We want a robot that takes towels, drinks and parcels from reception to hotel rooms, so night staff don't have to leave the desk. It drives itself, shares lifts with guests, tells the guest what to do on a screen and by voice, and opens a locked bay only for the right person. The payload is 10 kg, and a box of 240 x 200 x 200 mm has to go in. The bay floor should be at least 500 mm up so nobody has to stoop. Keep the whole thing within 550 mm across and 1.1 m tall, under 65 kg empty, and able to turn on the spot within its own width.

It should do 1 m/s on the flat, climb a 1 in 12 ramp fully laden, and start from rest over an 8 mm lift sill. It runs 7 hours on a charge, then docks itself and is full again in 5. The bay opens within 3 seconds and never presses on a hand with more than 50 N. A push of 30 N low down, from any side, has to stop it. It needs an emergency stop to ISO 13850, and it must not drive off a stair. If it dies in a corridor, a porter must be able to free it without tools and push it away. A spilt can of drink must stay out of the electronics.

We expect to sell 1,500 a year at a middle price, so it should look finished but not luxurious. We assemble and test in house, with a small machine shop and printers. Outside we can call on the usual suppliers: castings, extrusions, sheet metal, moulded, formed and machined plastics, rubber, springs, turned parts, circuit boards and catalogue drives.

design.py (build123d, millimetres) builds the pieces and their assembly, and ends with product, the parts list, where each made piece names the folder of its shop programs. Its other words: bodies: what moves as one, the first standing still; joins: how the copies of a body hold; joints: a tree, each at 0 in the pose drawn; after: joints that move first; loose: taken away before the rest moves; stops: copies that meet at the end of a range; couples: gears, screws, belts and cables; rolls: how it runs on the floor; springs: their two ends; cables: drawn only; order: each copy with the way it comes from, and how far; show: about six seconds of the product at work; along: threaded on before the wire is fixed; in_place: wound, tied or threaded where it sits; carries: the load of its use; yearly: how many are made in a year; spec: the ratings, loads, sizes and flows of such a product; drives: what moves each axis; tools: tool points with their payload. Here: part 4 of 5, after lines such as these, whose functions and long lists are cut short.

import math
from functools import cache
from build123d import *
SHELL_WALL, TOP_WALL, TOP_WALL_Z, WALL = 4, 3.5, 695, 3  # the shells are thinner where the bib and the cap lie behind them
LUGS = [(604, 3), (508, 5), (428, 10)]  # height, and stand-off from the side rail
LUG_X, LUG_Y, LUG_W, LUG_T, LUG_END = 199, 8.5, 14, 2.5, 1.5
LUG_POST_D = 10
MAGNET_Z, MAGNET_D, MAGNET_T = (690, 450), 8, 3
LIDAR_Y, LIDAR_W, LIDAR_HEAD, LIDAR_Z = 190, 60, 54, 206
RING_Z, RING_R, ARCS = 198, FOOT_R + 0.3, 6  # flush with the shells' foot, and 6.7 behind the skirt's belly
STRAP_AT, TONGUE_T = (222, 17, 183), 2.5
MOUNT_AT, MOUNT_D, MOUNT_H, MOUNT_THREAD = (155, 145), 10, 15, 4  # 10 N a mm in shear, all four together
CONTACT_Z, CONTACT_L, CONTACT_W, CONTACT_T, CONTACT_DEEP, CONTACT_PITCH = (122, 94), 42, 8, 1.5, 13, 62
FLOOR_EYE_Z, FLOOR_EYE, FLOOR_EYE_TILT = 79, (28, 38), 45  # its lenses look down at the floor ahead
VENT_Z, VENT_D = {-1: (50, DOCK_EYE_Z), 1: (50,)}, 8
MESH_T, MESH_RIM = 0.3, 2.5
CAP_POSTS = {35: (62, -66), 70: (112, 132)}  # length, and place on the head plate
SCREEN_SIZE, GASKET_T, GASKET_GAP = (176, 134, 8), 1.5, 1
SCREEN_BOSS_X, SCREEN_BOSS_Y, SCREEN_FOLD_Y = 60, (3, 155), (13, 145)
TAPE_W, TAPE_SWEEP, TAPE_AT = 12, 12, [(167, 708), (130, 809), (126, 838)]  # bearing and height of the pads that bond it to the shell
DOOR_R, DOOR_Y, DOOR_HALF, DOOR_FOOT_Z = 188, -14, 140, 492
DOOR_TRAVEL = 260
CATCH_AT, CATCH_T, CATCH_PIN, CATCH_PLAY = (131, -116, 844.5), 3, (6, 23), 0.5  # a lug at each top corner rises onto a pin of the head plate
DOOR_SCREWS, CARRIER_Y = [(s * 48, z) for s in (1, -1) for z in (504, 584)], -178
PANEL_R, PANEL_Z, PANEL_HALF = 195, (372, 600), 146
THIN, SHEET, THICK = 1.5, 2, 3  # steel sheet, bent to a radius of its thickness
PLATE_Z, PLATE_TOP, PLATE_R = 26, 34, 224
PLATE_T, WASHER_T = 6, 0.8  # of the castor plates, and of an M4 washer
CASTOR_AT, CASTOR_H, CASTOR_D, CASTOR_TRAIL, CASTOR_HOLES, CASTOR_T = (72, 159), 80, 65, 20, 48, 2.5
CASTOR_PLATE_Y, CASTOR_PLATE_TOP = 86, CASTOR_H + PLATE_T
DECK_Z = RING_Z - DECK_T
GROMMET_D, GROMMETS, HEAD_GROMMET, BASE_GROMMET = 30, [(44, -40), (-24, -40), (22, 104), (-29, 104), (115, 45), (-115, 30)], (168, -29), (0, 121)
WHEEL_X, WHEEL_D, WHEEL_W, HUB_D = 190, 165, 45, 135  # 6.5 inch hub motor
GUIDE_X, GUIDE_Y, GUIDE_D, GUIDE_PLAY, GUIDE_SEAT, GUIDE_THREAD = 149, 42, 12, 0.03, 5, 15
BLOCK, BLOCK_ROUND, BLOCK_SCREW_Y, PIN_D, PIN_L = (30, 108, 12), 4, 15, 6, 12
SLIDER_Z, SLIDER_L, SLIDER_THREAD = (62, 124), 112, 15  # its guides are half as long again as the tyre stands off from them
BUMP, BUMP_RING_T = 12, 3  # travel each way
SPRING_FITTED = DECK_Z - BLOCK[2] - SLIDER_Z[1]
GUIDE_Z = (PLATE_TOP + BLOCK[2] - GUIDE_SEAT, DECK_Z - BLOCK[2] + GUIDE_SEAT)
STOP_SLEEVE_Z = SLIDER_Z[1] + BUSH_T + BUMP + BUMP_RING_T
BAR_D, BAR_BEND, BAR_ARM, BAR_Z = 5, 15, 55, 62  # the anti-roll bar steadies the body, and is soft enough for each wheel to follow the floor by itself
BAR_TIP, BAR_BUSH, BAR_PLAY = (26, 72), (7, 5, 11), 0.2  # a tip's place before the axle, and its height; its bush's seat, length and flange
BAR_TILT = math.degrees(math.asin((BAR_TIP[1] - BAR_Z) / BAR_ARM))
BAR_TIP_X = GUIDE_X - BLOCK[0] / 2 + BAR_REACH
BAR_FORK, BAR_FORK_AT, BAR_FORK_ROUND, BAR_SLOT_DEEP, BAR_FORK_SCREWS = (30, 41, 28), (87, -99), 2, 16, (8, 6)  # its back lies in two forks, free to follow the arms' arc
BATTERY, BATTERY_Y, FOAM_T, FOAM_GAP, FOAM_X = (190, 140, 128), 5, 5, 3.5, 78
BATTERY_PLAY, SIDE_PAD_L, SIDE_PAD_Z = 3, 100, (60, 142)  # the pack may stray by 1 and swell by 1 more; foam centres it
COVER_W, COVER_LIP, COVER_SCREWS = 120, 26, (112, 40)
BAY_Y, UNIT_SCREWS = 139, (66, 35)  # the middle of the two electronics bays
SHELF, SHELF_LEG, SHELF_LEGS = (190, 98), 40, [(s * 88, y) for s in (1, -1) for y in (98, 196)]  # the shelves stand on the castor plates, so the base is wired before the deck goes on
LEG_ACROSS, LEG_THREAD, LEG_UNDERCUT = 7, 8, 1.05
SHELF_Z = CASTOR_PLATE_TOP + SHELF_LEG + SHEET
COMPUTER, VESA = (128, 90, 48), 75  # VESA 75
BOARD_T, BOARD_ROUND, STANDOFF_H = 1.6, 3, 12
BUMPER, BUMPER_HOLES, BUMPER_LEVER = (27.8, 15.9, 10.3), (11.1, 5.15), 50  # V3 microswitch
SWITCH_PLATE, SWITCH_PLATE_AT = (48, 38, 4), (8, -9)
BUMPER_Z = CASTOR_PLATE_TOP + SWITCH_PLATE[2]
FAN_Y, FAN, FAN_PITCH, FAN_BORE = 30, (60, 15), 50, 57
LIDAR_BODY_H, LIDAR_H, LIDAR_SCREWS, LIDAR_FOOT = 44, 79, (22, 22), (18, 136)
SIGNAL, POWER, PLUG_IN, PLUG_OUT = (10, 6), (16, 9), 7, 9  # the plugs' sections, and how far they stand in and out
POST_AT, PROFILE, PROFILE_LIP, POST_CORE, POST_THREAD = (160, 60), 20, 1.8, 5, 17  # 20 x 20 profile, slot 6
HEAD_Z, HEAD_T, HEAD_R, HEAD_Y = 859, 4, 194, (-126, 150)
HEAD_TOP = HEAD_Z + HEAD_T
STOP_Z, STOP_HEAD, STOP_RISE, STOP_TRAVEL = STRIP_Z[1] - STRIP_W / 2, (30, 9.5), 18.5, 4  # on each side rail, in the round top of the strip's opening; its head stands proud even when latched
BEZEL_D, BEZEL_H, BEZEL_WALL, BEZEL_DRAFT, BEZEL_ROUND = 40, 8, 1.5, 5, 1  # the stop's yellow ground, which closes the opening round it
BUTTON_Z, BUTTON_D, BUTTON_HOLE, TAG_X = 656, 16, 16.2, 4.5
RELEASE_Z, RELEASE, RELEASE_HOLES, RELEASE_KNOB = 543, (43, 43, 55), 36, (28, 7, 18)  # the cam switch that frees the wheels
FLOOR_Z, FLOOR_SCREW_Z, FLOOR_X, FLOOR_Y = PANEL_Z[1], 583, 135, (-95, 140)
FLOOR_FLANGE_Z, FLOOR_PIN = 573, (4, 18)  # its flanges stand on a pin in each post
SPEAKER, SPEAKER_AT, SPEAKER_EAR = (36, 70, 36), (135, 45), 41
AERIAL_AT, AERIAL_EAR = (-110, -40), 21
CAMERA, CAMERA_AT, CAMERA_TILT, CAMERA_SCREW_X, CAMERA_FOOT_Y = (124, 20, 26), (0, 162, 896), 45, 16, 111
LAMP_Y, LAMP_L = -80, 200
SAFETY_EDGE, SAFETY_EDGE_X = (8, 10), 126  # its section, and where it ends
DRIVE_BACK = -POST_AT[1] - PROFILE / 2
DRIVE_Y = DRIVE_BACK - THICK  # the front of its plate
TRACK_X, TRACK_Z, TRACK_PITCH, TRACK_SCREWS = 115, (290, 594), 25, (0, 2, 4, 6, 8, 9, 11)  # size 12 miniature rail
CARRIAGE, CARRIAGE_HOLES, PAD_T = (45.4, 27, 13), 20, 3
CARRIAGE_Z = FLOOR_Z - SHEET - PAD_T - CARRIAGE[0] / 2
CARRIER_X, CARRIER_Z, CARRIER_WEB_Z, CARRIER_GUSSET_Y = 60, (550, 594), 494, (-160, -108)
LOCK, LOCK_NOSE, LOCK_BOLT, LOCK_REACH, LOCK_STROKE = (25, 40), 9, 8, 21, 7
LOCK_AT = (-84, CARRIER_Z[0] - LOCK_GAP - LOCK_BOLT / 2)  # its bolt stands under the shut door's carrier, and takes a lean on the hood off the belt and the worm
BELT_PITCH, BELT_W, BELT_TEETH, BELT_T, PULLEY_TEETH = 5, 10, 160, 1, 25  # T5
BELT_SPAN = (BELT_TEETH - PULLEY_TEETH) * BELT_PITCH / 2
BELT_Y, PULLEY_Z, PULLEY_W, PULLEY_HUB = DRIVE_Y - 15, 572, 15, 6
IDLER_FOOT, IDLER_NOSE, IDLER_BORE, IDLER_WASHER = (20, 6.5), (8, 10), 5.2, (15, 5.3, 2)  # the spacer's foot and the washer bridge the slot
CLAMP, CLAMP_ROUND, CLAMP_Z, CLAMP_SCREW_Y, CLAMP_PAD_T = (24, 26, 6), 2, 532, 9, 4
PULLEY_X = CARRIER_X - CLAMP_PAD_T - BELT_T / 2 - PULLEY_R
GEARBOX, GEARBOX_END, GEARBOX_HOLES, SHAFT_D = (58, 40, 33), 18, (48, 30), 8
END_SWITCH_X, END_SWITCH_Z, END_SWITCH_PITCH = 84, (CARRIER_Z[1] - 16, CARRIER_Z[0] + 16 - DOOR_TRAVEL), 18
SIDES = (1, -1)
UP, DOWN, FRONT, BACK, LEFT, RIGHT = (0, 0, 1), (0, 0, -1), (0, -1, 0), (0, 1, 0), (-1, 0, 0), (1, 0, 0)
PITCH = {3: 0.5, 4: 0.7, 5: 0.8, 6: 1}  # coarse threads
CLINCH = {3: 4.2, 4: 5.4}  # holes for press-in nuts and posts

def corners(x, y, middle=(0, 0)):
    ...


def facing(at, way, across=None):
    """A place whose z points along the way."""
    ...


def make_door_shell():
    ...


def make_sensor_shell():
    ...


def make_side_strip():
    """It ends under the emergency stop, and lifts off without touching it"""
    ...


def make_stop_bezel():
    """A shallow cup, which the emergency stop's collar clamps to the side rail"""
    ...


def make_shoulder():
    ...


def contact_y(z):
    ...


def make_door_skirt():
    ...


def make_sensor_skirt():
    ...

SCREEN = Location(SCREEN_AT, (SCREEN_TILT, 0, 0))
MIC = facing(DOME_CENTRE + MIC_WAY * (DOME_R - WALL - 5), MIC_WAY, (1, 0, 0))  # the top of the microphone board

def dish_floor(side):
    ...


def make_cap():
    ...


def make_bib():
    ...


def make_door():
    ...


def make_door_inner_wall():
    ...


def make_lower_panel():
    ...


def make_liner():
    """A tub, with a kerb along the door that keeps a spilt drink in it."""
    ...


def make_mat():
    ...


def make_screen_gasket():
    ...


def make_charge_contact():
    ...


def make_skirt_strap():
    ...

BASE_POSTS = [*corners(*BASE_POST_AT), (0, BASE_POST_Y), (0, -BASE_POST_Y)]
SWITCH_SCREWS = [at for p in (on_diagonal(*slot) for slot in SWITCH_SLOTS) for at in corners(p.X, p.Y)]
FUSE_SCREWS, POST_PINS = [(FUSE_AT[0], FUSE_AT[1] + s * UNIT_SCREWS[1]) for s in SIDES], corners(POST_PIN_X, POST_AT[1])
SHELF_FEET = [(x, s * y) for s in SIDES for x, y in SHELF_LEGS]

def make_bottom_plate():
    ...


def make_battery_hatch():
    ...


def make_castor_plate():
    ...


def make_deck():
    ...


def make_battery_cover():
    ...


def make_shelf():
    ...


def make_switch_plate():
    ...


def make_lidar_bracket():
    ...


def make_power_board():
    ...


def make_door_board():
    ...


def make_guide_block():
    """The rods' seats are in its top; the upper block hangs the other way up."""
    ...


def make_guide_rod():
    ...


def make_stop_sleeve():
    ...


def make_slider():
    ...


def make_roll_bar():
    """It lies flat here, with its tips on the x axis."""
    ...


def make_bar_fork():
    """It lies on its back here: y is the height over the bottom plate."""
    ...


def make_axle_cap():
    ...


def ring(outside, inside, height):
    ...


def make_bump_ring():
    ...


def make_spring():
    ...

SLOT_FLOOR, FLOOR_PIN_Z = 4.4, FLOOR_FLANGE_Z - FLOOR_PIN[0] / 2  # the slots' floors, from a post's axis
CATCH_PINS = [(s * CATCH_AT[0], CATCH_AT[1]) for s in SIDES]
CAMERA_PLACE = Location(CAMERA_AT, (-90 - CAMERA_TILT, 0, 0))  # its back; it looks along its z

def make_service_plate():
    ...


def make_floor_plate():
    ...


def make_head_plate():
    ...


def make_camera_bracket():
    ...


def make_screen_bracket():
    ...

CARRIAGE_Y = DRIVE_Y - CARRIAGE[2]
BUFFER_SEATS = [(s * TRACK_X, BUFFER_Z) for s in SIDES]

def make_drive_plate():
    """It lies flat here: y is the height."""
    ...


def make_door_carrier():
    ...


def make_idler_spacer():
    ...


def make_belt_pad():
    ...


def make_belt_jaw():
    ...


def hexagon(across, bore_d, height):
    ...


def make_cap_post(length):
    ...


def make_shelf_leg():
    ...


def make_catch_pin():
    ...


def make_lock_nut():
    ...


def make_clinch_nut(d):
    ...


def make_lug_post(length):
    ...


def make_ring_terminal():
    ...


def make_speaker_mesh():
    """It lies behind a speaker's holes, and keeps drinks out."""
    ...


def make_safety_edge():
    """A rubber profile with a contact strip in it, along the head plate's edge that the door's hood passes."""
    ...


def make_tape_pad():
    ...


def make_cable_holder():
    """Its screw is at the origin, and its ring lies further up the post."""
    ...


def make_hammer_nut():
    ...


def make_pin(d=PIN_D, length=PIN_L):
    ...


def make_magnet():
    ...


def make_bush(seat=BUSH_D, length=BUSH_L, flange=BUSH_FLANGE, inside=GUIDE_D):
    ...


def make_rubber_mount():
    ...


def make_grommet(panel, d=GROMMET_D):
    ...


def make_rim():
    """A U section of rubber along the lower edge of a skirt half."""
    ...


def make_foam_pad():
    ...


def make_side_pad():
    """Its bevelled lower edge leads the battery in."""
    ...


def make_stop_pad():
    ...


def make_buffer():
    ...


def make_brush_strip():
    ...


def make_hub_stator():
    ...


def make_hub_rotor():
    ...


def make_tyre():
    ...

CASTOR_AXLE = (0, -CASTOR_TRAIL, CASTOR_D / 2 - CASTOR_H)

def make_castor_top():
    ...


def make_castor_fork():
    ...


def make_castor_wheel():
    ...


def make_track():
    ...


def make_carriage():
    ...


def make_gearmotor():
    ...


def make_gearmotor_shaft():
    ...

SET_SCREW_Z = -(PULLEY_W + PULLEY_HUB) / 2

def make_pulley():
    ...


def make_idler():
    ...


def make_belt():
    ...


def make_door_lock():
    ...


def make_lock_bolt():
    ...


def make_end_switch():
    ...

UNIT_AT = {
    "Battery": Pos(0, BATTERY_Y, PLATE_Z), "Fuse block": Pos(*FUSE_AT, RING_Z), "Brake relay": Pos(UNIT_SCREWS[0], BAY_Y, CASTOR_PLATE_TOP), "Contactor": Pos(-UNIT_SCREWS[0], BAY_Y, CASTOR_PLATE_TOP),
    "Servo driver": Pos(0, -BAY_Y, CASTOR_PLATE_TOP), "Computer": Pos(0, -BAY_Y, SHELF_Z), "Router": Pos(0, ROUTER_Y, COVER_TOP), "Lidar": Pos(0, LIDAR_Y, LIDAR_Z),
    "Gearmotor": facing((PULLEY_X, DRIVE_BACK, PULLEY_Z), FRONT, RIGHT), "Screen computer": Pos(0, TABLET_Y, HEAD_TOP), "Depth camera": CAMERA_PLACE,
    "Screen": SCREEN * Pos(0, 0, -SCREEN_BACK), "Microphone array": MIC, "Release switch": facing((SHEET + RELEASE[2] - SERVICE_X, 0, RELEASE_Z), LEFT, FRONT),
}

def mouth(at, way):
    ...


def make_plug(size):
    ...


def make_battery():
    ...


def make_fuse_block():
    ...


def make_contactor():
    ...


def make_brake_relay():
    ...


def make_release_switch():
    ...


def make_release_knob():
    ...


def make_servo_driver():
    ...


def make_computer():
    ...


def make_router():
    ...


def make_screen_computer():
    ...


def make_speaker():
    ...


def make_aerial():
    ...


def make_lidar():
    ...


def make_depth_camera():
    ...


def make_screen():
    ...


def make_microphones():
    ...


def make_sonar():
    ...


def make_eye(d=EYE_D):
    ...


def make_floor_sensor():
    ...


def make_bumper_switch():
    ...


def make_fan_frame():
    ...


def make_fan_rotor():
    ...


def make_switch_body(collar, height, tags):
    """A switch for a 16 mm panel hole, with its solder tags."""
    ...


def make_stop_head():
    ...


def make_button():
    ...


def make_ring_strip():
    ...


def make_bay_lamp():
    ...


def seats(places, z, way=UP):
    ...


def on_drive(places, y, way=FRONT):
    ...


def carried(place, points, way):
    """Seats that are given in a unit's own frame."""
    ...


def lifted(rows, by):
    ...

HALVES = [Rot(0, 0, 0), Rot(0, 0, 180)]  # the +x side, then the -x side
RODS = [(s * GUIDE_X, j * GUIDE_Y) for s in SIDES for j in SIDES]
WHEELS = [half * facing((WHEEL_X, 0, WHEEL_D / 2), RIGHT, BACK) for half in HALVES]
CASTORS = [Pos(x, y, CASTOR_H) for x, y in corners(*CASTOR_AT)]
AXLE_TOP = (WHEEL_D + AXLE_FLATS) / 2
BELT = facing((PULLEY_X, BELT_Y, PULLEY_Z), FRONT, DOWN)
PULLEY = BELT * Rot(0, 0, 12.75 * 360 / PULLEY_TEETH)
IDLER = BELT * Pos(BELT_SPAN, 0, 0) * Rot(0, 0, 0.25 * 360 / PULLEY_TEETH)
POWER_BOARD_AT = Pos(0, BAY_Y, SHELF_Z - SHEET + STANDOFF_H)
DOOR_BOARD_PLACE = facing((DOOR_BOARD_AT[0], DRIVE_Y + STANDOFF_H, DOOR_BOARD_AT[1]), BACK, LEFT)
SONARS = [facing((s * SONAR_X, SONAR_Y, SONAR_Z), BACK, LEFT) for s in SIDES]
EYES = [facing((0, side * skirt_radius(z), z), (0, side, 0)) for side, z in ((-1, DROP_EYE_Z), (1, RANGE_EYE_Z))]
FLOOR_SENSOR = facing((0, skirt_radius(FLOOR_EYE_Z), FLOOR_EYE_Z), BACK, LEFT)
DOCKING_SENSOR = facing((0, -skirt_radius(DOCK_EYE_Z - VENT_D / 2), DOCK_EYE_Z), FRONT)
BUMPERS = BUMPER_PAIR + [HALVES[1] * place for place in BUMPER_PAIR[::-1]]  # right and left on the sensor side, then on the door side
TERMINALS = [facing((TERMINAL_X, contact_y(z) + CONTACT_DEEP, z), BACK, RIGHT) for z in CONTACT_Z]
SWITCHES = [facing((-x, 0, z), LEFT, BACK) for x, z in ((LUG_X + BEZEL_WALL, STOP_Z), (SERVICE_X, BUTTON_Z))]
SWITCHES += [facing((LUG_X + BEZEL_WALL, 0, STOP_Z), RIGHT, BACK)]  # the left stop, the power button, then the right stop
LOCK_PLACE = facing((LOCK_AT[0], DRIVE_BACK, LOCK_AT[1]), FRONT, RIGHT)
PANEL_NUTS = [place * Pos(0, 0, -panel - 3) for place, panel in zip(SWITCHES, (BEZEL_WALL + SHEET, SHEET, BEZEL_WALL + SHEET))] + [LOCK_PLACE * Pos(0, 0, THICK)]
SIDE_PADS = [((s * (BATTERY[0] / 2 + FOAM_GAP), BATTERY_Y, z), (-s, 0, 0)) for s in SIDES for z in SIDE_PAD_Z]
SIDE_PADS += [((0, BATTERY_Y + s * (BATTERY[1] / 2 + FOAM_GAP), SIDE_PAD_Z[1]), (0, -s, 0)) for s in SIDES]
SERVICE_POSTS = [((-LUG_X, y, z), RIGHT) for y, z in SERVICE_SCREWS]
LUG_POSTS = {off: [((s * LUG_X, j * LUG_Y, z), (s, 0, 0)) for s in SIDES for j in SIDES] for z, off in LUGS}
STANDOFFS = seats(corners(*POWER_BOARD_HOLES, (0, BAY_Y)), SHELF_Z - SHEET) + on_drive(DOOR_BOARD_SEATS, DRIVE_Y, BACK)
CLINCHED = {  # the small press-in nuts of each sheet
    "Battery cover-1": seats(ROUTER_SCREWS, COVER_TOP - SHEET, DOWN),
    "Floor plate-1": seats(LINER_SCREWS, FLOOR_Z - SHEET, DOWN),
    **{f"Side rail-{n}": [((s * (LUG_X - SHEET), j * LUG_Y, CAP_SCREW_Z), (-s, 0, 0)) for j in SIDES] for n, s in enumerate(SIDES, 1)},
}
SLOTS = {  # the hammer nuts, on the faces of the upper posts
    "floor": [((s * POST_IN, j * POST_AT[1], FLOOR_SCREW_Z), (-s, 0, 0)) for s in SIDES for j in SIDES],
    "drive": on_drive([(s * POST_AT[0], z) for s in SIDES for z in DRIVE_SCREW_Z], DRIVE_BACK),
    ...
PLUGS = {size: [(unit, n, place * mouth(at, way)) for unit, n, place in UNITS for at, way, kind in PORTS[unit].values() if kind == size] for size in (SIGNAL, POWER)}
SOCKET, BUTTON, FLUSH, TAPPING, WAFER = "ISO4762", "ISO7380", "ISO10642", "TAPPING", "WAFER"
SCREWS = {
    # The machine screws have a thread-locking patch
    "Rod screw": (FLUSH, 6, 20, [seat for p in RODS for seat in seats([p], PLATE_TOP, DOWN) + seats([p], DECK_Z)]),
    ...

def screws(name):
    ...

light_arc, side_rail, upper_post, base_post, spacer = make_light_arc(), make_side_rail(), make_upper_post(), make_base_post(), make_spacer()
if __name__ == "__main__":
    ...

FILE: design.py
    guide_block, guide_rod, slider, bush, hammer_nut = make_guide_block(), make_guide_rod(), make_slider(), make_bush(), make_hammer_nut()
    stator, rotor, tyre, castor_top, castor_fork, castor_wheel = make_hub_stator(), make_hub_rotor(), make_tyre(), make_castor_top(), make_castor_fork(), make_castor_wheel()
    signal_plug, power_plug = make_plug(SIGNAL), make_plug(POWER)
    assembly = Compound(children=[
        Pos(0, 0, PLATE_Z) * make_bottom_plate(),  # Bottom plate-1
        *[half * Pos(0, 0, CASTOR_H) * make_castor_plate() for half in HALVES],  # Castor plate
        *[Pos(x, y, PLATE_TOP) * spacer for x, y in BASE_POSTS],  # Spacer
        *[Pos(x, y, CASTOR_PLATE_TOP) * base_post for x, y in BASE_POSTS],  # Base post
        Pos(0, 0, DECK_Z) * make_deck(),  # Deck-1
        *[place * castor_top for place in CASTORS],  # Castor top
        *[place * castor_fork for place in CASTORS],  # Castor fork
        *[place * facing(CASTOR_AXLE, RIGHT) * castor_wheel for place in CASTORS],  # Castor wheel
        *[half * facing((GUIDE_X, 0, z), way, RIGHT) * guide_block for half in HALVES for z, way in ((PLATE_TOP, UP), (DECK_Z, DOWN))],  # Guide block

        *[half * Pos(GUIDE_X, 0, z) * make_pin() for half in HALVES for z in (PLATE_TOP - PIN_L / 2, RING_Z - PIN_L)],  # Locating pin
        *[Pos(x, y, DECK_Z) * make_pin() for x, y in POST_PINS],  # Post pin
        *[Pos(x, y, GUIDE_Z[0]) * guide_rod for x, y in RODS],  # Guide rod
        *[Pos(x, y, z) * make_bump_ring() for x, y in RODS for z in (PLATE_TOP + BLOCK[2], STOP_SLEEVE_Z - BUMP_RING_T)],  # Bump ring
        *[Pos(x, y, STOP_SLEEVE_Z) * make_stop_sleeve() for x, y in RODS],  # Stop sleeve
        *[Pos(x, y, SLIDER_Z[1]) * make_spring() for x, y in RODS],  # Spring
        *[half * Pos(GUIDE_X, 0, SLIDER_Z[0]) * slider for half in HALVES],  # Slider
        *[facing((x, y, z), way) * bush for x, y in RODS for z, way in zip(SLIDER_Z, (DOWN, UP))],  # Bush
        *[half * Pos(GUIDE_X, 0, AXLE_TOP) * make_axle_cap() for half in HALVES],  # Axle cap
        *[facing((s * (GUIDE_X - BLOCK[0] / 2), -BAR_TIP[0], BAR_TIP[1]), (-s, 0, 0)) * make_bush(*BAR_BUSH, BAR_D + BAR_PLAY / 2) for s in SIDES],  # Bar bush
        Location((0, -BAR_TIP[0], BAR_TIP[1]), (BAR_TILT, 0, 0)) * make_roll_bar(),  # Anti-roll bar-1
        *[facing((s * BAR_FORK_AT[0], BAR_FORK_AT[1], PLATE_TOP), BACK, LEFT) * make_bar_fork() for s in SIDES],  # Bar fork
        *[place * stator for place in WHEELS],  # Hub motor stator
        *[place * rotor for place in WHEELS],  # Hub motor rotor
        *[place * tyre for place in WHEELS],  # Tyre
        UNIT_AT["Battery"] * make_battery(),  # Battery-1
        *[Pos(s * FOAM_X, BATTERY_Y, PLATE_Z + BATTERY[2]) * make_foam_pad() for s in SIDES],  # Foam pad
        *[mouth(at, way) * make_side_pad() for at, way in SIDE_PADS],  # Side pad
        Pos(0, BATTERY_Y, PLATE_TOP) * make_battery_cover(),  # Battery cover-1
        Pos(0, BATTERY_Y, PLATE_Z - THICK) * make_battery_hatch(),  # Battery hatch-1
        UNIT_AT["Router"] * make_router(),  # Router-1
        UNIT_AT["Fuse block"] * make_fuse_block(),  # Fuse block-1
        UNIT_AT["Contactor"] * make_contactor(),  # Contactor-1
        UNIT_AT["Brake relay"] * make_brake_relay(),  # Brake relay-1
        UNIT_AT["Servo driver"] * make_servo_driver(),  # Servo driver-1
        *[place * make_bumper_switch() for place in BUMPERS],  # Bumper switch
        *[place * Pos(0, 0, z) * make_switch_plate() for place, z in zip(BUMPERS, (-SWITCH_PLATE[2], BUMPER[2], BUMPER[2], -SWITCH_PLATE[2]))],  # Switch plate
        *[Pos(x, y, BUMPER_Z) * ring(9, 4.3, WASHER_T) for x, y in SWITCH_SCREWS],  # Switch plate washer
        *[Pos(x, y, CASTOR_PLATE_TOP) * make_shelf_leg() for x, y in SHELF_FEET],  # Shelf leg
        *[half * Pos(0, BAY_Y, SHELF_Z) * make_shelf() for half in HALVES],  # Shelf
        UNIT_AT["Computer"] * make_computer(),  # Computer-1
        POWER_BOARD_AT * make_power_board(),  # Power board-1
        *[facing(at, way) * ring(CLINCH[3], 3, STANDOFF_H) for at, way in STANDOFFS + SERVICE_POSTS],  # Standoff
        Pos(*HEAD_GROMMET, HEAD_TOP) * make_grommet(HEAD_T),  # Grommet-1
        *[Pos(at) * make_grommet(PLATE_T) for at, _ in seats([BASE_GROMMET], CASTOR_PLATE_TOP) + seats(GROMMETS, RING_Z)],  # Base grommet
        Pos(0, 0, RING_Z) * make_lidar_bracket(),  # Lidar bracket-1
        UNIT_AT["Lidar"] * make_lidar(),  # Lidar-1
        Pos(0, FAN_Y, RING_Z) * make_fan_frame(),  # Fan frame-1
        Pos(0, FAN_Y, RING_Z) * make_fan_rotor(),  # Fan rotor-1
        Location() * make_door_skirt(),  # Door skirt-1
        Location() * make_sensor_skirt(),  # Sensor skirt-1
        *[half * make_rim() for half in HALVES],  # Rim
        *[Pos(s * STRAP_AT[0], 0, STRAP_AT[2] + TONGUE_T) * make_skirt_strap() for s in SIDES],  # Skirt strap
        *[Pos(x, y, PLATE_TOP) * make_rubber_mount() for x, y in corners(*MOUNT_AT)],  # Rubber mount
        *[Pos(x, y, PLATE_Z - WASHER_T) * ring(9, 4.3, WASHER_T) for x, y in corners(*MOUNT_AT)],  # Mount washer
        *[Pos(0, contact_y(z), z) * make_charge_contact() for z in CONTACT_Z],  # Charge contact
        *[place * make_ring_terminal() for place in TERMINALS],  # Ring terminal
        DOCKING_SENSOR * make_eye(VENT_D),  # Docking sensor-1
        EYES[0] * make_eye(),  # Drop sensor-1
        EYES[1] * make_eye(),  # Range sensor-1
        FLOOR_SENSOR * make_floor_sensor(),  # Floor sensor-1
        *[Location((0, 0, RING_Z), (0, 0, k * 360 / ARCS)) * light_arc for k in range(ARCS)],  # Light arc
        *[half * make_ring_strip() for half in HALVES],  # Ring LED strip
        Location() * make_shoulder(),  # Shoulder-1
        *[Pos(x, y, RING_Z) * upper_post for x, y in corners(*POST_AT)],  # Upper post
        *[facing((s * (POST_AT[0] + SLOT_FLOOR), j * POST_AT[1], FLOOR_PIN_Z), (-s, 0, 0)) * make_pin(*FLOOR_PIN) for s in SIDES for j in SIDES],  # Floor pin
        *[facing(at, way, UP) * hammer_nut for rows in SLOTS.values() for at, way in lifted(rows, -PROFILE_LIP)],  # Hammer nut
        *[Pos(at) * make_cable_holder() for at, _ in SLOTS["holder"]],  # Cable holder
        Location() * make_floor_plate(),  # Floor plate-1
        Location() * make_liner(),  # Liner-1
        Pos(0, 0, FLOOR_Z + WALL) * make_mat(),  # Mat-1
        *[half * side_rail for half in HALVES],  # Side rail
        *[facing(at, way) * make_lug_post(LUGS[0][1]) for at, way in LUG_POSTS[LUGS[0][1]]],  # Short lug post
        *[facing(at, way) * make_lug_post(LUGS[1][1]) for at, way in LUG_POSTS[LUGS[1][1]]],  # Middle lug post
        *[facing(at, way) * make_lug_post(LUGS[2][1]) for at, way in LUG_POSTS[LUGS[2][1]]],  # Long lug post
        Location() * make_service_plate(),  # Service plate-1
        *[place * Pos(0, 0, -BEZEL_WALL) * make_stop_bezel() for place in SWITCHES[::2]],  # Stop bezel
        *[place * make_switch_body(20, STOP_TRAVEL, 4) for place in SWITCHES[::2]],  # Emergency stop
        *[place * make_stop_head() for place in SWITCHES[::2]],  # Emergency stop head
        SWITCHES[1] * make_switch_body(18, 2, 3),  # Push switch-1
        SWITCHES[1] * make_button(),  # Push button-1
        UNIT_AT["Release switch"] * make_release_switch(),  # Release switch-1
        UNIT_AT["Release switch"] * Pos(0, 0, RELEASE[2]) * make_release_knob(),  # Release knob-1
        *[place * hexagon(19, BUTTON_D, 3) for place in PANEL_NUTS],  # Panel nut
        facing((0, DRIVE_BACK, 0), FRONT, RIGHT) * make_drive_plate(),  # Drive plate-1
        *[facing((s * TRACK_X, DRIVE_Y, sum(TRACK_Z) / 2), FRONT, UP) * make_track() for s in SIDES],  # Door rail
        *[facing((s * TRACK_X, DRIVE_Y, CARRIAGE_Z), FRONT, UP) * make_carriage() for s in SIDES],  # Carriage
        UNIT_AT["Gearmotor"] * make_gearmotor(),  # Gearmotor-1
        PULLEY * Pos(0, 0, BELT_Y - DRIVE_BACK) * make_gearmotor_shaft(),  # Gearmotor shaft-1
        PULLEY * make_pulley(),  # Pulley-1
        IDLER * make_idler(),  # Idler-1
        *[IDLER * Pos(0, 0, z) * ring(16, 8.6, 5) for z in (-5, 0)],  # Bearing outer ring
        *[IDLER * Pos(0, 0, z) * ring(8.5, 5, 5) for z in (-5, 0)],  # Bearing inner ring
        IDLER * Pos(0, 0, -15) * make_idler_spacer(),  # Idler spacer-1
        IDLER * Pos(0, 0, BELT_Y - DRIVE_BACK - IDLER_WASHER[2]) * ring(*IDLER_WASHER),  # Idler washer-1
        IDLER * facing((0, 0, BELT_Y - DRIVE_BACK - IDLER_WASHER[2]), DOWN) * make_lock_nut(),  # Idler nut-1
        BELT * make_belt(),  # Belt-1
        LOCK_PLACE * make_door_lock(),  # Door lock-1
        LOCK_PLACE * make_lock_bolt(),  # Lock bolt-1
        Location() * make_door_carrier(),  # Door carrier-1
        facing((CARRIER_X, BELT_Y, CLAMP_Z), LEFT, UP) * make_belt_pad(),  # Belt pad-1
        facing((CARRIER_X - CLAMP_PAD_T - BELT_T - CLAMP[2], BELT_Y, CLAMP_Z), RIGHT, UP) * make_belt_jaw(),  # Belt jaw-1
        *[facing(at, way) * make_clinch_nut(4) for at, way in on_drive(DOOR_SCREWS, CARRIER_Y + THICK, BACK)],  # Clinch nut
        *[facing(at, way) * make_clinch_nut(3) for rows in CLINCHED.values() for at, way in rows],  # Small clinch nut
        *[facing((END_SWITCH_X, DRIVE_Y, z), FRONT, RIGHT) * make_end_switch() for z in END_SWITCH_Z],  # End switch
        *[facing(at, way) * make_buffer() for at, way in on_drive(BUFFER_SEATS, DRIVE_Y)],  # Buffer
        *[Pos(s * TRACK_X, CARRIAGE_Y + 3, FLOOR_Z - SHEET) * make_stop_pad() for s in SIDES],  # Stop pad
        DOOR_BOARD_PLACE * make_door_board(),  # Door board-1
        Location() * make_door(),  # Door-1
        Location() * make_door_inner_wall(),  # Door inner wall-1
        Location() * make_lower_panel(),  # Lower panel-1
        Pos(0, DOOR_Y, PANEL_Z[1] - 9) * make_brush_strip(),  # Brush strip-1
        Pos(0, 0, HEAD_Z) * make_head_plate(),  # Head plate-1
        Pos(0, LAMP_Y, HEAD_Z) * make_bay_lamp(),  # Bay LED strip-1
        Pos(0, 0, HEAD_Z) * make_safety_edge(),  # Safety edge-1
        *[facing(at, way) * make_catch_pin() for at, way in seats(CATCH_PINS, HEAD_Z, DOWN)],  # Catch pin
        UNIT_AT["Screen computer"] * make_screen_computer(),  # Screen computer-1
        *[Pos(s * SPEAKER_AT[0], SPEAKER_AT[1], HEAD_TOP) * make_speaker() for s in SIDES],  # Speaker
        Pos(*AERIAL_AT, HEAD_TOP) * make_aerial(),  # Aerial-1
        Location() * make_camera_bracket(),  # Camera bracket-1
        CAMERA_PLACE * make_depth_camera(),  # Depth camera-1
        *[Pos(s * x, y, HEAD_TOP) * make_cap_post(length) for length, (x, y) in [*CAP_POSTS.items()][:1] for s in SIDES],  # Short cap post
        *[Pos(s * x, y, HEAD_TOP) * make_cap_post(length) for length, (x, y) in [*CAP_POSTS.items()][1:] for s in SIDES],  # Long cap post
        Location() * make_bib(),  # Bib-1
        *[Location((0, 0, z), (0, 0, s * bearing)) * make_tape_pad() for bearing, z in TAPE_AT for s in SIDES],  # Tape pad
        *[place * make_sonar() for place in SONARS],  # Ultrasonic sensor
        Location() * make_cap(),  # Cap-1
        *[dish_floor(s).offset(-WALL - MESH_T / 2).location * Rot(90 - 90 * s, 0, 0) * make_speaker_mesh() for s in SIDES],  # Speaker mesh
        SCREEN * Pos(0, 0, -WALL - GASKET_GAP) * make_screen_gasket(),  # Screen gasket-1
        UNIT_AT["Screen"] * make_screen(),  # Screen-1
        Location() * make_screen_bracket(),  # Screen bracket-1
        MIC * make_microphones(),  # Microphone array-1
        Location() * make_door_shell(),  # Door shell-1
        Location() * make_sensor_shell(),  # Sensor shell-1
        *[half * make_side_strip() for half in HALVES],  # Side strip
        *[half * facing((LUG_X, 0, z), RIGHT) * make_magnet() for half in HALVES for z in MAGNET_Z],  # Magnet
        *[place * signal_plug for _, _, place in PLUGS[SIGNAL]],  # Signal plug
        *[place * power_plug for _, _, place in PLUGS[POWER]],  # Power plug
        *screws("Rod screw"),  # Rod screw
        *screws("Axle screw"),  # Axle screw
        *screws("Block screw"),  # Block screw
        *screws("Fork screw"),  # Fork screw
        *screws("Castor screw"),  # Castor screw
        *screws("Base post screw"),  # Base post screw
        *screws("Cover screw"),  # Cover screw
        *screws("Hatch screw"),  # Hatch screw
        *screws("Router screw"),  # Router screw
        *screws("Unit screw"),  # Unit screw
        *screws("Bumper screw"),  # Bumper screw
        *screws("Switch plate screw"),  # Switch plate screw
        *screws("Computer screw"),  # Computer screw
        *screws("Board screw"),  # Board screw
        *screws("Shelf screw"),  # Shelf screw
        *screws("Post foot screw"),  # Post foot screw
        *screws("Deck screw"),  # Deck screw
        *screws("Lidar screw"),  # Lidar screw
        *screws("Lidar foot screw"),  # Lidar foot screw
        *screws("Fan screw"),  # Fan screw
        *screws("Contact screw"),  # Contact screw
        *screws("Terminal screw"),  # Terminal screw
        *screws("Mount top screw"),  # Mount top screw
        *screws("Mount foot screw"),  # Mount foot screw
        *screws("Strap screw"),  # Strap screw
        *screws("Arc screw"),  # Arc screw
        *screws("Shoulder screw"),  # Shoulder screw
        *screws("Floor screw"),  # Floor screw
        *screws("Service screw"),  # Service screw
        *screws("Release screw"),  # Release screw
        *screws("Side rail screw"),  # Side rail screw
        *screws("Holder screw"),  # Holder screw
        *screws("Liner screw"),  # Liner screw
        *screws("Track screw"),  # Track screw
        *screws("Gearbox screw"),  # Gearbox screw
        *screws("Set screw"),  # Set screw
        *screws("Idler screw"),  # Idler screw
        *screws("End stop screw"),  # End stop screw
        *screws("Carriage screw"),  # Carriage screw
        *screws("Clamp screw"),  # Clamp screw
        *screws("Drive screw"),  # Drive screw
        *screws("Inner wall screw"),  # Inner wall screw
        *screws("Door screw"),  # Door screw
        *screws("Panel screw"),  # Panel screw
        *screws("Head screw"),  # Head screw
        *screws("Camera screw"),  # Camera screw
        *screws("Head unit screw"),  # Head unit screw
        *screws("Sonar screw"),  # Sonar screw
        *screws("Cap post screw"),  # Cap post screw
        *screws("Screen screw"),  # Screen screw
        *screws("Screen bracket screw"),  # Screen bracket screw
        *screws("Microphone screw"),  # Microphone screw
        *screws("Cap screw"),  # Cap screw
        *screws("Shell screw"),  # Shell screw
    ])


# ================================================================ Product

def copies(name, *numbers):
    return [f"{name}-{n}" for n in numbers]


def every(name, count):
    return copies(name, *range(1, count + 1))


def put(what, way=UP, travel=30):
    return {"put": [what] if isinstance(what, str) else what, "from": [*way], "travel": travel}


def driven(name, *numbers):
    """The steps that drive these screws, or all of that name."""
    *_, length, places = SCREWS[name]
    steps = {}
    for n in numbers or range(1, len(places) + 1):
        steps.setdefault(tuple(round(v, 4) for v in places[n - 1][1]), []).append(f"{name}-{n}")
    return [put(names, way, length + 2) for way, names in steps.items()]


def group(name, first, *steps):
    return {"group": name, "steps": [{"put": [first] if isinstance(first, str) else first}, *steps]}


PLUGGED = [(f"{name}-{k}", unit, n, carried(place, [(0, 0, 0)], UP)[0][1])
           for name, size in (("Signal plug", SIGNAL), ("Power plug", POWER)) for k, (unit, n, place) in enumerate(PLUGS[size], 1)]


def plugged(*units, lift=0):
    """The steps that push these units' plugs in; with lift, they first come from so far above or below."""
    steps = {}
    for name, unit, _, way in PLUGGED:
        if unit in units:
            steps.setdefault(tuple(round(v, 4) for v in way), []).append(name)
    return [{"put": names, "path": [[v * (PLUG_IN + 1) for v in way], [0, 0, lift]]} if lift else put(names, way, PLUG_IN + 2) for way, names in steps.items()]


def made(folder, material, finish):
    return {"folder": folder, "material": material, "finish": finish}


def bought(name, material, finish, grams, *threads):
    return {"bought": name, "material": material, "finish": finish, "grams": grams, **({"threads": [*threads]} if threads else {})}


def thread(d, start, end, male=False):
    return {"male": male, "d": d, "pitch": PITCH.get(d, 1), "from": [*start], "to": [*end]}


def wheel_module(n):
    """Module 1 is the right one, at +x."""
    rods, low, high = (2 * n - 1, 2 * n), (4 * n - 3, 4 * n - 1), (4 * n - 2, 4 * n)
    return [
        group(f"slider {n}", f"Slider-{n}", put(copies("Bush", *low), DOWN), put(copies("Bush", *high)), put(f"Bar bush-{n}", (LEFT, RIGHT)[n - 1]),
              put([f"Hub motor stator-{n}", f"Hub motor rotor-{n}", f"Tyre-{n}"], UP, 110), put(f"Axle cap-{n}", UP, 90), *driven("Axle screw", *rods)),
        group(f"upper block {n}", f"Guide block-{2 * n}", put(f"Locating pin-{2 * n}")),
        group(f"lower block {n}", f"Guide block-{2 * n - 1}", put(f"Locating pin-{2 * n - 1}", DOWN)),
        group(f"wheel module {n}", f"@upper block {n}", put(copies("Guide rod", *rods), DOWN), *driven("Rod screw", *high), put(copies("Stop sleeve", *rods), DOWN, 150),
              put(copies("Bump ring", *high), DOWN, 110), put(copies("Spring", *rods), DOWN, 160), put(f"@slider {n}", DOWN, 160), put(copies("Bump ring", *low), DOWN, 60),
              put(f"@lower block {n}", DOWN, 60), *driven("Rod screw", *low)),
    ]


def castor_plate(n):
    """Plate 1 is on the sensor side."""
    castors = (n, n + 2)
    return group(f"castor plate {n}", f"Castor plate-{n}", *[put([f"Castor {part}-{k}" for part in ("top", "fork", "wheel")], DOWN) for k in castors],
                 *driven("Castor screw", *(4 * k - j for k in castors for j in range(4))))


def lug_posts(n):
    return [f"{size} lug post-{k}" for size in ("Short", "Middle", "Long") for k in (2 * n - 1, 2 * n)]


def nuts(kind):
    """These hammer nuts, each with its height."""
    names = [*SLOTS]
    first = sum(len(SLOTS[name]) for name in names[:names.index(kind)]) + 1
    return [(at[2], f"Hammer nut-{k}") for k, (at, _) in enumerate(SLOTS[kind], first)]


def clinched(sheet):
    """The small press-in nuts of this sheet."""
    owners = [owner for owner, rows in CLINCHED.items() for _ in rows]
    return [f"Small clinch nut-{k}" for k, owner in enumerate(owners, 1) if owner == sheet]


def slid(*kinds):
    """The steps that slide hammer nuts down their slots, the lowest first."""
    rows = [nut for kind in kinds for nut in nuts(kind)]
    return [put([name for height, name in rows if height == z], UP, HEAD_Z + 10 - z) for z in sorted({z for z, _ in rows})]


WHITE, BLACK, GRAPHITE = "#f5f5f3 plastic", "#0c0c0e plastic", "#29292c plastic"
PLATE, STEEL, ALUMINIUM = "mild steel S235", "steel DC01", "aluminium 6061-T6"
HUB_MOTOR = "6.5 inch brushless hub servo motor 24 V 250 W, 6.5 N m, with Hall sensors, 1024-line encoder and two sealed ball bearings"
CASTOR = f"plate castor {CASTOR_H} high with a {CASTOR_D} mm rubber wheel, trail {CASTOR_TRAIL} and two ball races, holes 48 x 48"
TRACK = "profile rail and carriage miniature 12, long, 304 long, 3.72 kN"
GEARMOTOR = "worm gear motor 24 V 60 rpm, 1 N m at 1.1 A, 58 x 40, shaft 8 mm, with Hall encoder"
STOP, PUSH, COOLER = "low mushroom emergency stop switch for a 16 mm hole, turn or pull release, 2 NC, 24 V 3 A", "latching push switch for a 16 mm hole, changeover, 24 V 3 A", "axial fan 60 x 60 x 15, 12 V 1.5 W"
PANEL_THREAD = thread(BUTTON_D, (0, 0, -12), (0, 0, -0.5), male=True)
CAM_SWITCH = "rotary cam switch 25 A, 2 positions 0-1, 5-pole, body 43 x 43, holes 36 x 36, with wing knob"
SOLENOID = f"solenoid bolt 24 V 5 W, out by its spring, stroke {LOCK_STROKE}, 5 N, bolt {LOCK_BOLT} x {LOCK_BOLT} for 1 kN across, nose M16 x 1, with lead"
SIDE_NAMES = {1: "right", 2: "left"}
PULLEY_TURN = 360 / (PULLEY_TEETH * BELT_PITCH)  # degrees for each mm of the door

product = {
    "name": "Hotel delivery robot",
    "yearly": 1500,
    "pieces": {
        "Door shell": made("door_shell", "ABS", WHITE),
        "Sensor shell": made("sensor_shell", "ABS", WHITE),
        "Shoulder": made("shoulder", "ABS", WHITE),
        "Door skirt": made("door_skirt", "ABS", WHITE),
        "Sensor skirt": made("sensor_skirt", "ABS", WHITE),
        "Light arc": made("light_arc", "PC", "#d9dbdf plastic"),
        "Side strip": made("side_strip", "ABS", GRAPHITE),
        "Stop bezel": made("stop_bezel", "ABS", "yellow plastic"),
        "Cap": made("cap", "PC-ABS", BLACK),
        "Bib": made("bib", "PC-ABS", BLACK),
        "Door": made("door", "PC-ABS", BLACK),
        "Door inner wall": made("door_inner_wall", "PC-ABS", BLACK),
        "Lower panel": made("lower_panel", "PC-ABS", GRAPHITE),
        "Liner": made("liner", "ABS", "light grey plastic"),
        "Mat": made("mat", "silicone", "dark grey rubber"),
        "Screen gasket": made("screen_gasket", "foam", "black foam"),
        "Bump ring": made("bump_ring", "rubber NBR", "black rubber"),
        "Charge contact": made("charge_contact", "brass C260", "nickel"),
        "Skirt strap": made("skirt_strap", PLATE, "zinc steel"),
        "Bottom plate": made("bottom_plate", PLATE, "zinc steel"),
        "Castor plate": made("castor_plate", PLATE, "zinc steel"),
        "Axle cap": made("axle_cap", PLATE, "zinc steel"),
        "Spacer": made("spacer", ALUMINIUM, "aluminium"),
        "Base post": made("base_post", ALUMINIUM, "aluminium"),
        "Deck": made("deck", ALUMINIUM, "aluminium"),
        "Head plate": made("head_plate", ALUMINIUM, "aluminium"),
        "Guide block": made("guide_block", ALUMINIUM, "aluminium"),
        "Slider": made("slider", ALUMINIUM, "aluminium"),
        "Guide rod": made("guide_rod", "stainless steel 303", "ground steel"),
        "Stop sleeve": made("stop_sleeve", ALUMINIUM, "aluminium"),
        "Spring": made("spring", "spring steel", "blackened steel"),
        "Anti-roll bar": made("roll_bar", "spring steel", "blackened steel"),
        "Bar fork": made("bar_fork", "acetal (POM)", "black plastic"),
        "Switch plate": made("switch_plate", PLATE, "zinc steel"),
        "Idler spacer": made("idler_spacer", "free-cutting steel 11SMnPb30", "zinc steel"),
        "Battery cover": made("battery_cover", STEEL, "zinc steel"),
        "Battery hatch": made("battery_hatch", PLATE, "zinc steel"),
        "Shelf": made("shelf", STEEL, "zinc steel"),
        "Lidar bracket": made("lidar_bracket", STEEL, "zinc steel"),
        "Upper post": made("upper_post", "aluminium 6063-T6", "aluminium"),
        "Side rail": made("side_rail", STEEL, "zinc steel"),
        "Service plate": made("service_plate", STEEL, "yellow paint"),
        "Floor plate": made("floor_plate", STEEL, "zinc steel"),

        "Camera bracket": made("camera_bracket", STEEL, "zinc steel"),
        "Screen bracket": made("screen_bracket", STEEL, "zinc steel"),
        "Drive plate": made("drive_plate", PLATE, "zinc steel"),
        "Door carrier": made("door_carrier", PLATE, "zinc steel"),
        "Belt pad": made("belt_pad", ALUMINIUM, "aluminium"),
        "Belt jaw": made("belt_jaw", ALUMINIUM, "aluminium"),
        "Power board": made("power_board", "FR4", "green"),
        "Door board": made("door_board", "FR4", "green"),
        "Hub motor stator": bought(HUB_MOTOR, "steel", "steel", 1500),
        "Hub motor rotor": bought(HUB_MOTOR, "aluminium", "dark grey paint", 1350),
        "Tyre": bought(HUB_MOTOR, "rubber", "black rubber", 350),
        "Castor top": bought(CASTOR, "zinc steel", "zinc steel", 86),
        "Castor fork": bought(CASTOR, "zinc steel", "zinc steel", 105),
        "Castor wheel": bought(CASTOR, "rubber", "dark grey rubber", 55),
        "Bush": bought("flanged composite bush 12 x 14 x 12, flange 20", "mild steel strip with sintered bronze and PTFE lining", "tin-plated steel", 4.88),
        "Bar bush": bought("flanged plain bush 5 x 7 x 5, flange 11, plastic", "filled pa6 with solid lubricant", "dark grey plastic", 0.22),
        "Locating pin": {"bought": f"ISO2338 {PIN_D}x{PIN_L}"},
        "Post pin": {"bought": f"ISO2338 {PIN_D}x{PIN_L}"},
        "Floor pin": {"bought": f"ISO2338 {FLOOR_PIN[0]}x{FLOOR_PIN[1]}"},
        "Battery": bought("LiFePO4 battery pack 25.6 V 20 Ah, 190 x 140 x 128 within 1, with protection board (BMS), fuse, thermistor and a charge gauge on RS-485", "ABS", "blue plastic", 6000),
        "Foam pad": bought(f"self-adhesive EPDM foam tape 20 x {FOAM_T}, {COVER_W} long", "foam", "black foam", 2),
        "Side pad": bought(f"self-adhesive EPDM foam strip 20 x {FOAM_T} with a bevelled edge and a slip film, {SIDE_PAD_L} long", "foam", "black foam", 1.6),
        "Shelf leg": bought(f"male-female hexagon standoff M4 x {SHELF_LEG} + {LEG_THREAD}, {LEG_ACROSS} across flats, brass", "brass", "brass", 14.43,
                            thread(4, (0, 0, -LEG_UNDERCUT), (0, 0, -LEG_THREAD), male=True), thread(4, (0, 0, SHELF_LEG), (0, 0, SHELF_LEG - LEG_THREAD))),
        "Router": bought("4G and Wi-Fi router 12 V 4 W", "aluminium", "dark grey paint", 220),
        "Fuse block": bought("fuse and distribution block 32 V with a 30 A and a 10 A fuse", "PA6", "black plastic", 90),
        "Contactor": bought("DC contactor 40 A, coil 24 V 2 W, drops out at 10 to 35% of that voltage", "PA6", "grey plastic", 180),
        "Brake relay": bought("relay with four normally closed contacts of 25 A, coil 24 V 1 W", "PA6", "grey plastic", 110),
        "Servo driver": bought("two-channel hub servo driver 24 V, 2 x 15 A, 30 A peak, CAN, with a latching halt input, two limit inputs, a brake output and set ramps", "aluminium", "black paint", 480),
        "Computer": bought("fanless navigation computer 12 V 20 W with inertial unit, digital inputs and a watchdog contact", "aluminium", "dark grey paint", 900, *[thread(4, (x, y, 0), (x, y, 6)) for x, y in corners(VESA / 2, VESA / 2)]),
        "Bumper switch": bought("lever microswitch V3, long lever 50 mm, 5 A 250 V", "PBT", "black plastic", 7.1),
        "Standoff": {"bought": f"STANDOFF M3x{STANDOFF_H}"},
        "Grommet": bought("push-in rubber grommet, bore 24, for a 30 mm hole in a 4 mm panel", "rubber", "black rubber", 4.4),
        "Base grommet": bought("push-in rubber grommet, bore 24, for a 30 mm hole in a 6 mm panel", "rubber", "black rubber", 5),
        "Lidar": bought("2D lidar 25 m, 270 degrees, 60 x 60 x 79, 5 V 3 W", "PC", "black plastic", 250,
                        *[thread(3, (s * LIDAR_SCREWS[0], -LIDAR_W / 2, LIDAR_SCREWS[1]), (s * LIDAR_SCREWS[0], 6 - LIDAR_W / 2, LIDAR_SCREWS[1])) for s in SIDES]),
        "Fan frame": bought(COOLER, "PBT", "black plastic", 26),
        "Fan rotor": bought(COOLER, "PBT", "black plastic", 14),
        "Rim": bought("rubber U edge trim for a 3 mm edge, 740 long", "rubber", "black rubber", 28),
        "Rubber mount": bought("rubber buffer mount 10 x 15 M4, 40 Shore A, two tapped holes", "rubber", "black rubber", 3.5,
                               thread(4, (0, 0, 0), (0, 0, MOUNT_THREAD)), thread(4, (0, 0, MOUNT_H), (0, 0, MOUNT_H - MOUNT_THREAD))),
        "Mount washer": {"bought": "ISO7089 M4"},
        "Switch plate washer": {"bought": "ISO7089 M4"},
        "Docking sensor": bought("infrared docking receiver 5 V, 8 mm, with lead", "PC", "dark grey plastic", 4),
        "Range sensor": bought("time-of-flight range sensor 5 V, 12 mm, with lead", "PC", "dark grey plastic", 6),
        "Floor sensor": bought(f"infrared drop sensor 5 V, 28 x 38, looking {FLOOR_EYE_TILT} degrees down, with lead", "ABS", "light grey plastic", 15),
        "Drop sensor": bought("time-of-flight range sensor 5 V, 8 x 8 zones over 60 x 60 degrees, 15 Hz, 12 mm, with lead", "PC", "dark grey plastic", 6),
        "Ring terminal": bought("crimp ring terminal M3, 1.5-2.5 mm2", "copper, tinned", "tin", 0.7),
        "Safety edge": bought(f"self-adhesive safety edge {SAFETY_EDGE[0]} x {SAFETY_EDGE[1]}, 280 long, 8k2, 10 N, with lead", "rubber", "black rubber", 18),
        "Speaker mesh": bought("self-adhesive water-repellent acoustic mesh, 50 x 110", "fabric", "black felt", 0.5),
        "Ring LED strip": bought("RGB LED strip 5 V 4 W, 10 wide, 710 long, self-adhesive", "polyimide", "white plastic", 14),
        "Bay LED strip": bought("white LED strip 5 V 1 W, 10 wide, 200 long, self-adhesive", "polyimide", "white plastic", 4),
        "Hammer nut": bought("T-slot nut with a sprung ball for profile 20, slot 6, M4, steel", "steel", "zinc steel", 2.8, thread(4, (0, 0, 1.3), (0, 0, -3.1))),
        "Emergency stop": bought(STOP, "PA6", "black plastic", 10, PANEL_THREAD),
        "Emergency stop head": bought(STOP, "PA6", "red plastic", 6),
        "Push switch": bought(PUSH, "stainless steel", "stainless steel", 12, PANEL_THREAD),
        "Push button": bought(PUSH, "stainless steel", "stainless steel", 2),
        "Release switch": bought(CAM_SWITCH, "PA6", "grey plastic", 130, *[thread(4, (x, y, RELEASE[2]), (x, y, RELEASE[2] - 8)) for x, y in corners(RELEASE_HOLES / 2, RELEASE_HOLES / 2)]),
        "Release knob": bought(CAM_SWITCH, "PA6", "black plastic", 6),
        "Door lock": bought(SOLENOID, "steel", "zinc steel", 115, thread(BUTTON_D, (0, 0, 0.5), (0, 0, LOCK_NOSE), male=True)),
        "Lock bolt": bought(SOLENOID, "steel", "steel", 29),
        "Catch pin": bought(f"locating pin with a tapered nose, {CATCH_PIN[0]} x {CATCH_PIN[1]}, stud M4 x {HEAD_T}", "stainless steel", "stainless steel", 5.4, thread(4, (0, 0, 0), (0, 0, -HEAD_T), male=True)),
        "Panel nut": bought("panel nut M16 x 1", "brass", "nickel", 3, thread(BUTTON_D, (0, 0, 0), (0, 0, 3))),
        "Door rail": bought(TRACK, "bearing steel", "ground steel", 198),
        "Carriage": bought(TRACK, "bearing steel", "ground steel", 54, *[thread(3, (x, y, CARRIAGE[2]), (x, y, CARRIAGE[2] - 3.5)) for x, y in corners(CARRIAGE_HOLES / 2, CARRIAGE_HOLES / 2)]),
        "Gearmotor": bought(GEARMOTOR, "zinc alloy", "zinc alloy", 405,
                            *[thread(4, (x, y, 0), (x, y, -6)) for x, y in corners(GEARBOX_HOLES[0] / 2, GEARBOX_HOLES[1] / 2, (GEARBOX_END - GEARBOX[0] / 2, 0))]),
        "Gearmotor shaft": bought(GEARMOTOR, "steel", "steel", 19),
        "Pulley": bought("timing pulley T5, 25 teeth, 10 mm belt, bore 8", "aluminium", "aluminium", 54, thread(4, (SHAFT_D / 2, 0, SET_SCREW_Z), (14, 0, SET_SCREW_Z))),
        "Idler": bought("timing idler pulley T5, 25 teeth, 10 mm belt, bearing seat 16", "aluminium", "aluminium", 39),
        "Bearing outer ring": {"bought": "BEARING 625"},
        "Bearing inner ring": {"bought": "BEARING 625"},
        "Idler washer": bought("heavy washer DIN 7349 M5, 15 x 5.3 x 2", "steel", "zinc steel", 2.4),
        "Idler nut": {"bought": "ISO7040 M5"},
        "Belt": bought("timing belt T5, 10 wide, endless, 800 long, 160 teeth", "polyurethane rubber", "grey rubber", 18),
        "Clinch nut": {"bought": "CLINCH M4"},
        "Small clinch nut": {"bought": "CLINCH M3"},
        **{f"{name} lug post": bought(f"self-clinching standoff M4, {LUG_POST_D} across, {length} long, for 2 mm sheet", "steel", "zinc steel", round(0.2 + 0.52 * length, 1), thread(4, (0, 0, length), (0, 0, -SHEET)))
           for name, length in zip(("Short", "Middle", "Long"), LUG_POSTS)},
        "End switch": bought("flat inductive end switch 24 V, 3 mm, with lead", "PBT", "orange plastic", 5),
        "Buffer": bought("rubber foot 14 x 12 for an M3 screw", "rubber", "black rubber", 2),
        "Stop pad": {"bought": f"FOOT 10x{PAD_T}"},
        "Brush strip": bought("self-adhesive pile brush strip 7 x 4, 265 long", "felt", "black felt", 3),
        "Screen computer": bought("screen computer 12 V 8 W with audio amplifier", "aluminium", "dark grey paint", 240),
        "Speaker": bought("boxed speaker 4 ohm 3 W, 70 x 36", "ABS", "black plastic", 70),
        "Aerial": bought("4G and Wi-Fi aerial, screw mount", "ABS", "black plastic", 25),
        "Depth camera": bought("depth camera 124 x 20 x 26, USB 5 V 2.5 W", "aluminium", "black paint", 110, *[thread(3, (s * CAMERA_SCREW_X, 0, 0), (s * CAMERA_SCREW_X, 0, 6)) for s in SIDES]),
        "Ultrasonic sensor": bought("ultrasonic range module 40 kHz, 5 V", "aluminium", "dark grey paint", 9),
        "Screen": bought("8 inch 4:3 LCD touch screen, 5 V 3 W", "glass", "#4a5570 plastic", 290, *[thread(3, (s * SCREEN_BOSS_X, 0, 0), (s * SCREEN_BOSS_X, 0, 5.5)) for s in SIDES]),
        "Microphone array": bought("array of seven microphones with membranes in rubber boots, 82 mm, USB 5 V", "FR4", "black plastic", 20),
        **{f"{name} cap post": bought(f"hexagon spacer M4, {length} long, tapped at both ends", "brass", "brass", round(0.33 * length),
                                      thread(4, (0, 0, 0), (0, 0, 8)), thread(4, (0, 0, length), (0, 0, length - 8)))
           for name, length in zip(("Short", "Long"), CAP_POSTS)},
        "Tape pad": bought("double-sided acrylic foam tape 12 x 1.1, 42 long", "foam", "dark grey foam", 0.4),
        "Cable holder": bought("screw-on cable holder for profile 20, bundles to 18 mm, M4", "PA6", "black plastic", 3),
        "Magnet": {"bought": f"MAGNET {MAGNET_D}x{MAGNET_T}"},
        "Signal plug": bought("keyed latching plug 10 x 6, 5 A", "PA6", "white plastic", 1.5),
        "Power plug": bought("keyed latching plug 16 x 9, 30 A", "PA6", "yellow plastic", 5),
        **{name: {"bought": f"{standard} {'' if standard == TAPPING else 'M'}{d}x{length}"} for name, (standard, d, length, _) in SCREWS.items() if standard != WAFER},
        "Shell screw": bought("extra low head socket screw M4 x 8, head 8 x 0.9", "steel", "zinc steel", 1.0, thread(4, (0, 0, 0), (0, 0, -8), male=True)),
    },
    "bodies": {
        # The skirt floats on its rubber mounts, and the fan's rotor, the buttons, the knob and the switches' levers move in their units: all count with the frame
        "frame": ["Bottom plate-1"],
        **{f"{side} slider": [f"Slider-{n}", f"Axle cap-{n}", f"Hub motor stator-{n}", f"Bar bush-{n}", *copies("Axle screw", 2 * n - 1, 2 * n), *copies("Bush", *range(4 * n - 3, 4 * n + 1))] for n, side in SIDE_NAMES.items()},
        **{f"{side} wheel": [f"Hub motor rotor-{n}", f"Tyre-{n}"] for n, side in SIDE_NAMES.items()},
        **{f"castor {part} {n}": [f"Castor {part}-{n}"] for part in ("fork", "wheel") for n in range(1, 5)},
        "door": ["Door-1", "Door inner wall-1", "Door carrier-1", "Belt pad-1", "Belt jaw-1", *every("Carriage", 2), *every("Carriage screw", 8), *every("Clamp screw", 2), *every("Clinch nut", 4),
                 *every("Door screw", 4), *every("Inner wall screw", 6)],
        "lock bolt": ["Lock bolt-1"],
        "pulley": ["Pulley-1", "Gearmotor shaft-1", "Set screw-1"],
        "idler": ["Idler-1", *every("Bearing outer ring", 2)],
        "service cover": ["Side strip-2", *copies("Magnet", 3, 4)],
    },
    "joins": [
        *[[f"Bush-{k}", f"Slider-{(k + 3) // 4}", "press"] for k in range(1, 9)],
        *[[f"Locating pin-{k}", f"Guide block-{k}", "press"] for k in range(1, 5)],
        *[join for k in range(1, 5) for join in ([f"Post pin-{k}", "Deck-1", "press"], [f"Floor pin-{k}", f"Upper post-{k}", "press"])],
        *[[f"Bump ring-{k}", f"Guide rod-{(k + 1) // 2}", "press"] for k in range(1, 9)],
        *[[nut, "Door carrier-1", "press"] for nut in every("Clinch nut", 4)],
        *[[nut, sheet, "press"] for sheet in CLINCHED for nut in clinched(sheet)],
        *[[f"Standoff-{k}", sheet, "press"] for k, sheet in enumerate(4 * ["Shelf-1"] + 4 * ["Drive plate-1"] + 6 * ["Side rail-2"], 1)],
        *[[f"Bar bush-{n}", f"Slider-{n}", "press"] for n in (1, 2)],
        *[[post, f"Side rail-{n}", "press"] for n in (1, 2) for post in lug_posts(n)],
        *[[outer, "Idler-1", "press"] for outer in every("Bearing outer ring", 2)],
        *[[name, f"{unit}-{n}", "press"] for name, unit, n, _ in PLUGGED],  # they latch in their sockets
        *[[pad, "Battery cover-1", "glue"] for pad in every("Foam pad", 2) + every("Side pad", 6)],
        *[[pad, "Floor plate-1", "glue"] for pad in every("Stop pad", 2)],
        *[[f"Magnet-{k}", f"Side strip-{(k + 1) // 2}", "glue"] for k in range(1, 5)],
        *[[f"Magnet-{k}", f"Side rail-{(k + 1) // 2}", "magnet"] for k in (1, 2)],
        ["Rim-1", "Sensor skirt-1", "glue"], ["Rim-2", "Door skirt-1", "glue"],
        ["Docking sensor-1", "Door skirt-1", "glue"], ["Range sensor-1", "Sensor skirt-1", "glue"], ["Floor sensor-1", "Sensor skirt-1", "glue"], ["Drop sensor-1", "Door skirt-1", "glue"],
        ["Door inner wall-1", "Door-1", "glue"], ["Safety edge-1", "Head plate-1", "glue"], *[[mesh, "Cap-1", "glue"] for mesh in every("Speaker mesh", 2)],
        *[[f"Ring LED strip-{n}", arc, "glue"] for n, arcs in ((1, (6, 1, 2)), (2, (3, 4, 5))) for arc in copies("Light arc", *arcs)], ["Bay LED strip-1", "Head plate-1", "glue"],
        *[[pad, cover, "glue"] for pad in every("Tape pad", 6) for cover in ("Sensor shell-1", "Bib-1")],
        ["Brush strip-1", "Lower panel-1", "glue"], ["Screen gasket-1", "Screen-1", "glue"], ["Mat-1", "Liner-1", "rests"],
    ],
    "joints": [
        # A wheel drops into a dip while the castors carry the body, and rises over a sill.
        *[joint for (n, side), s in zip(SIDE_NAMES.items(), SIDES) for joint in (
            {"name": f"{side} suspension", "type": "slide", "on": "frame", "moves": f"{side} slider", "at": [s * GUIDE_X, GUIDE_Y, WHEEL_D / 2], "axis": [*UP], "range": [-BUMP, BUMP]},
            {"name": f"{side} wheel", "type": "hinge", "on": f"{side} slider", "moves": f"{side} wheel", "at": [s * WHEEL_X, 0, WHEEL_D / 2], "axis": [*LEFT]})],
        *[joint for n, (x, y) in enumerate(corners(*CASTOR_AT), 1) for joint in (
            {"name": f"castor swivel {n}", "type": "hinge", "on": "frame", "moves": f"castor fork {n}", "at": [x, y, CASTOR_H], "axis": [*UP]},
            {"name": f"castor wheel {n}", "type": "hinge", "on": f"castor fork {n}", "moves": f"castor wheel {n}", "at": [x, y - CASTOR_TRAIL, CASTOR_D / 2], "axis": [*LEFT]})],
        {"name": "door", "type": "slide", "on": "frame", "moves": "door", "at": [TRACK_X, CARRIAGE_Y, CARRIAGE_Z], "axis": [*DOWN], "range": [0, DOOR_TRAVEL], "after": {"door lock": LOCK_STROKE}},
        {"name": "door lock", "type": "slide", "on": "frame", "moves": "lock bolt", "at": [LOCK_AT[0], DRIVE_BACK, LOCK_AT[1]], "axis": [*BACK], "range": [0, LOCK_STROKE]},
        {"name": "pulley", "type": "hinge", "on": "frame", "moves": "pulley", "at": [PULLEY_X, BELT_Y, PULLEY_Z], "axis": [*BACK]},
        {"name": "idler", "type": "hinge", "on": "frame", "moves": "idler", "at": [PULLEY_X, BELT_Y, PULLEY_Z - BELT_SPAN], "axis": [*BACK]},
        {"name": "service cover", "type": "slide", "on": "frame", "moves": "service cover", "at": [-LUG_X, 0, MAGNET_Z[0]], "axis": [*LEFT], "range": [0, 60], "loose": True},
    ],
    "stops": [
        {"joint": "door", "at": 0, "between": ["Carriage-1", "Stop pad-1"]},
        {"joint": "door", "at": DOOR_TRAVEL, "between": ["Carriage-1", "Buffer-1"]},
        *[{"joint": "door lock", "at": at, "between": ["Lock bolt-1", "Door lock-1"]} for at in (0, LOCK_STROKE)],
        *[{"joint": f"{side} suspension", "at": at, "between": [f"Bush-{k}", f"Bump ring-{k}"]} for n, side in SIDE_NAMES.items() for at, k in ((-BUMP, 4 * n - 3), (BUMP, 4 * n - 2))],
    ],
    "couples": [
        # The motor turns the pulley, and the belt pulls the door: here the door is the driven axis and the pulley follows it
        {"follows": "pulley", "drive": "door", "ratio": PULLEY_TURN, "between": ["Pulley-1", "Belt jaw-1"], "belt": "Belt-1"},
        {"follows": "idler", "drive": "pulley", "between": ["Idler-1", "Pulley-1"], "belt": "Belt-1"},
    ],
    "springs": [
        *[{"copy": f"Spring-{k}", "from": [f"{SIDE_NAMES[(k + 1) // 2]} slider", [x, y, SLIDER_Z[1]]], "to": ["frame", [x, y, SLIDER_Z[1] + SPRING_FITTED]]} for k, (x, y) in enumerate(RODS, 1)],
        # A torsion spring, untwisted while the wheels stand level, and about as stiff as one wheel's pair of coil springs
        {"copy": "Anti-roll bar-1", "from": ["right slider", [BAR_TIP_X, -BAR_TIP[0], BAR_TIP[1]]], "to": ["left slider", [-BAR_TIP_X, -BAR_TIP[0], BAR_TIP[1]]]},
    ],
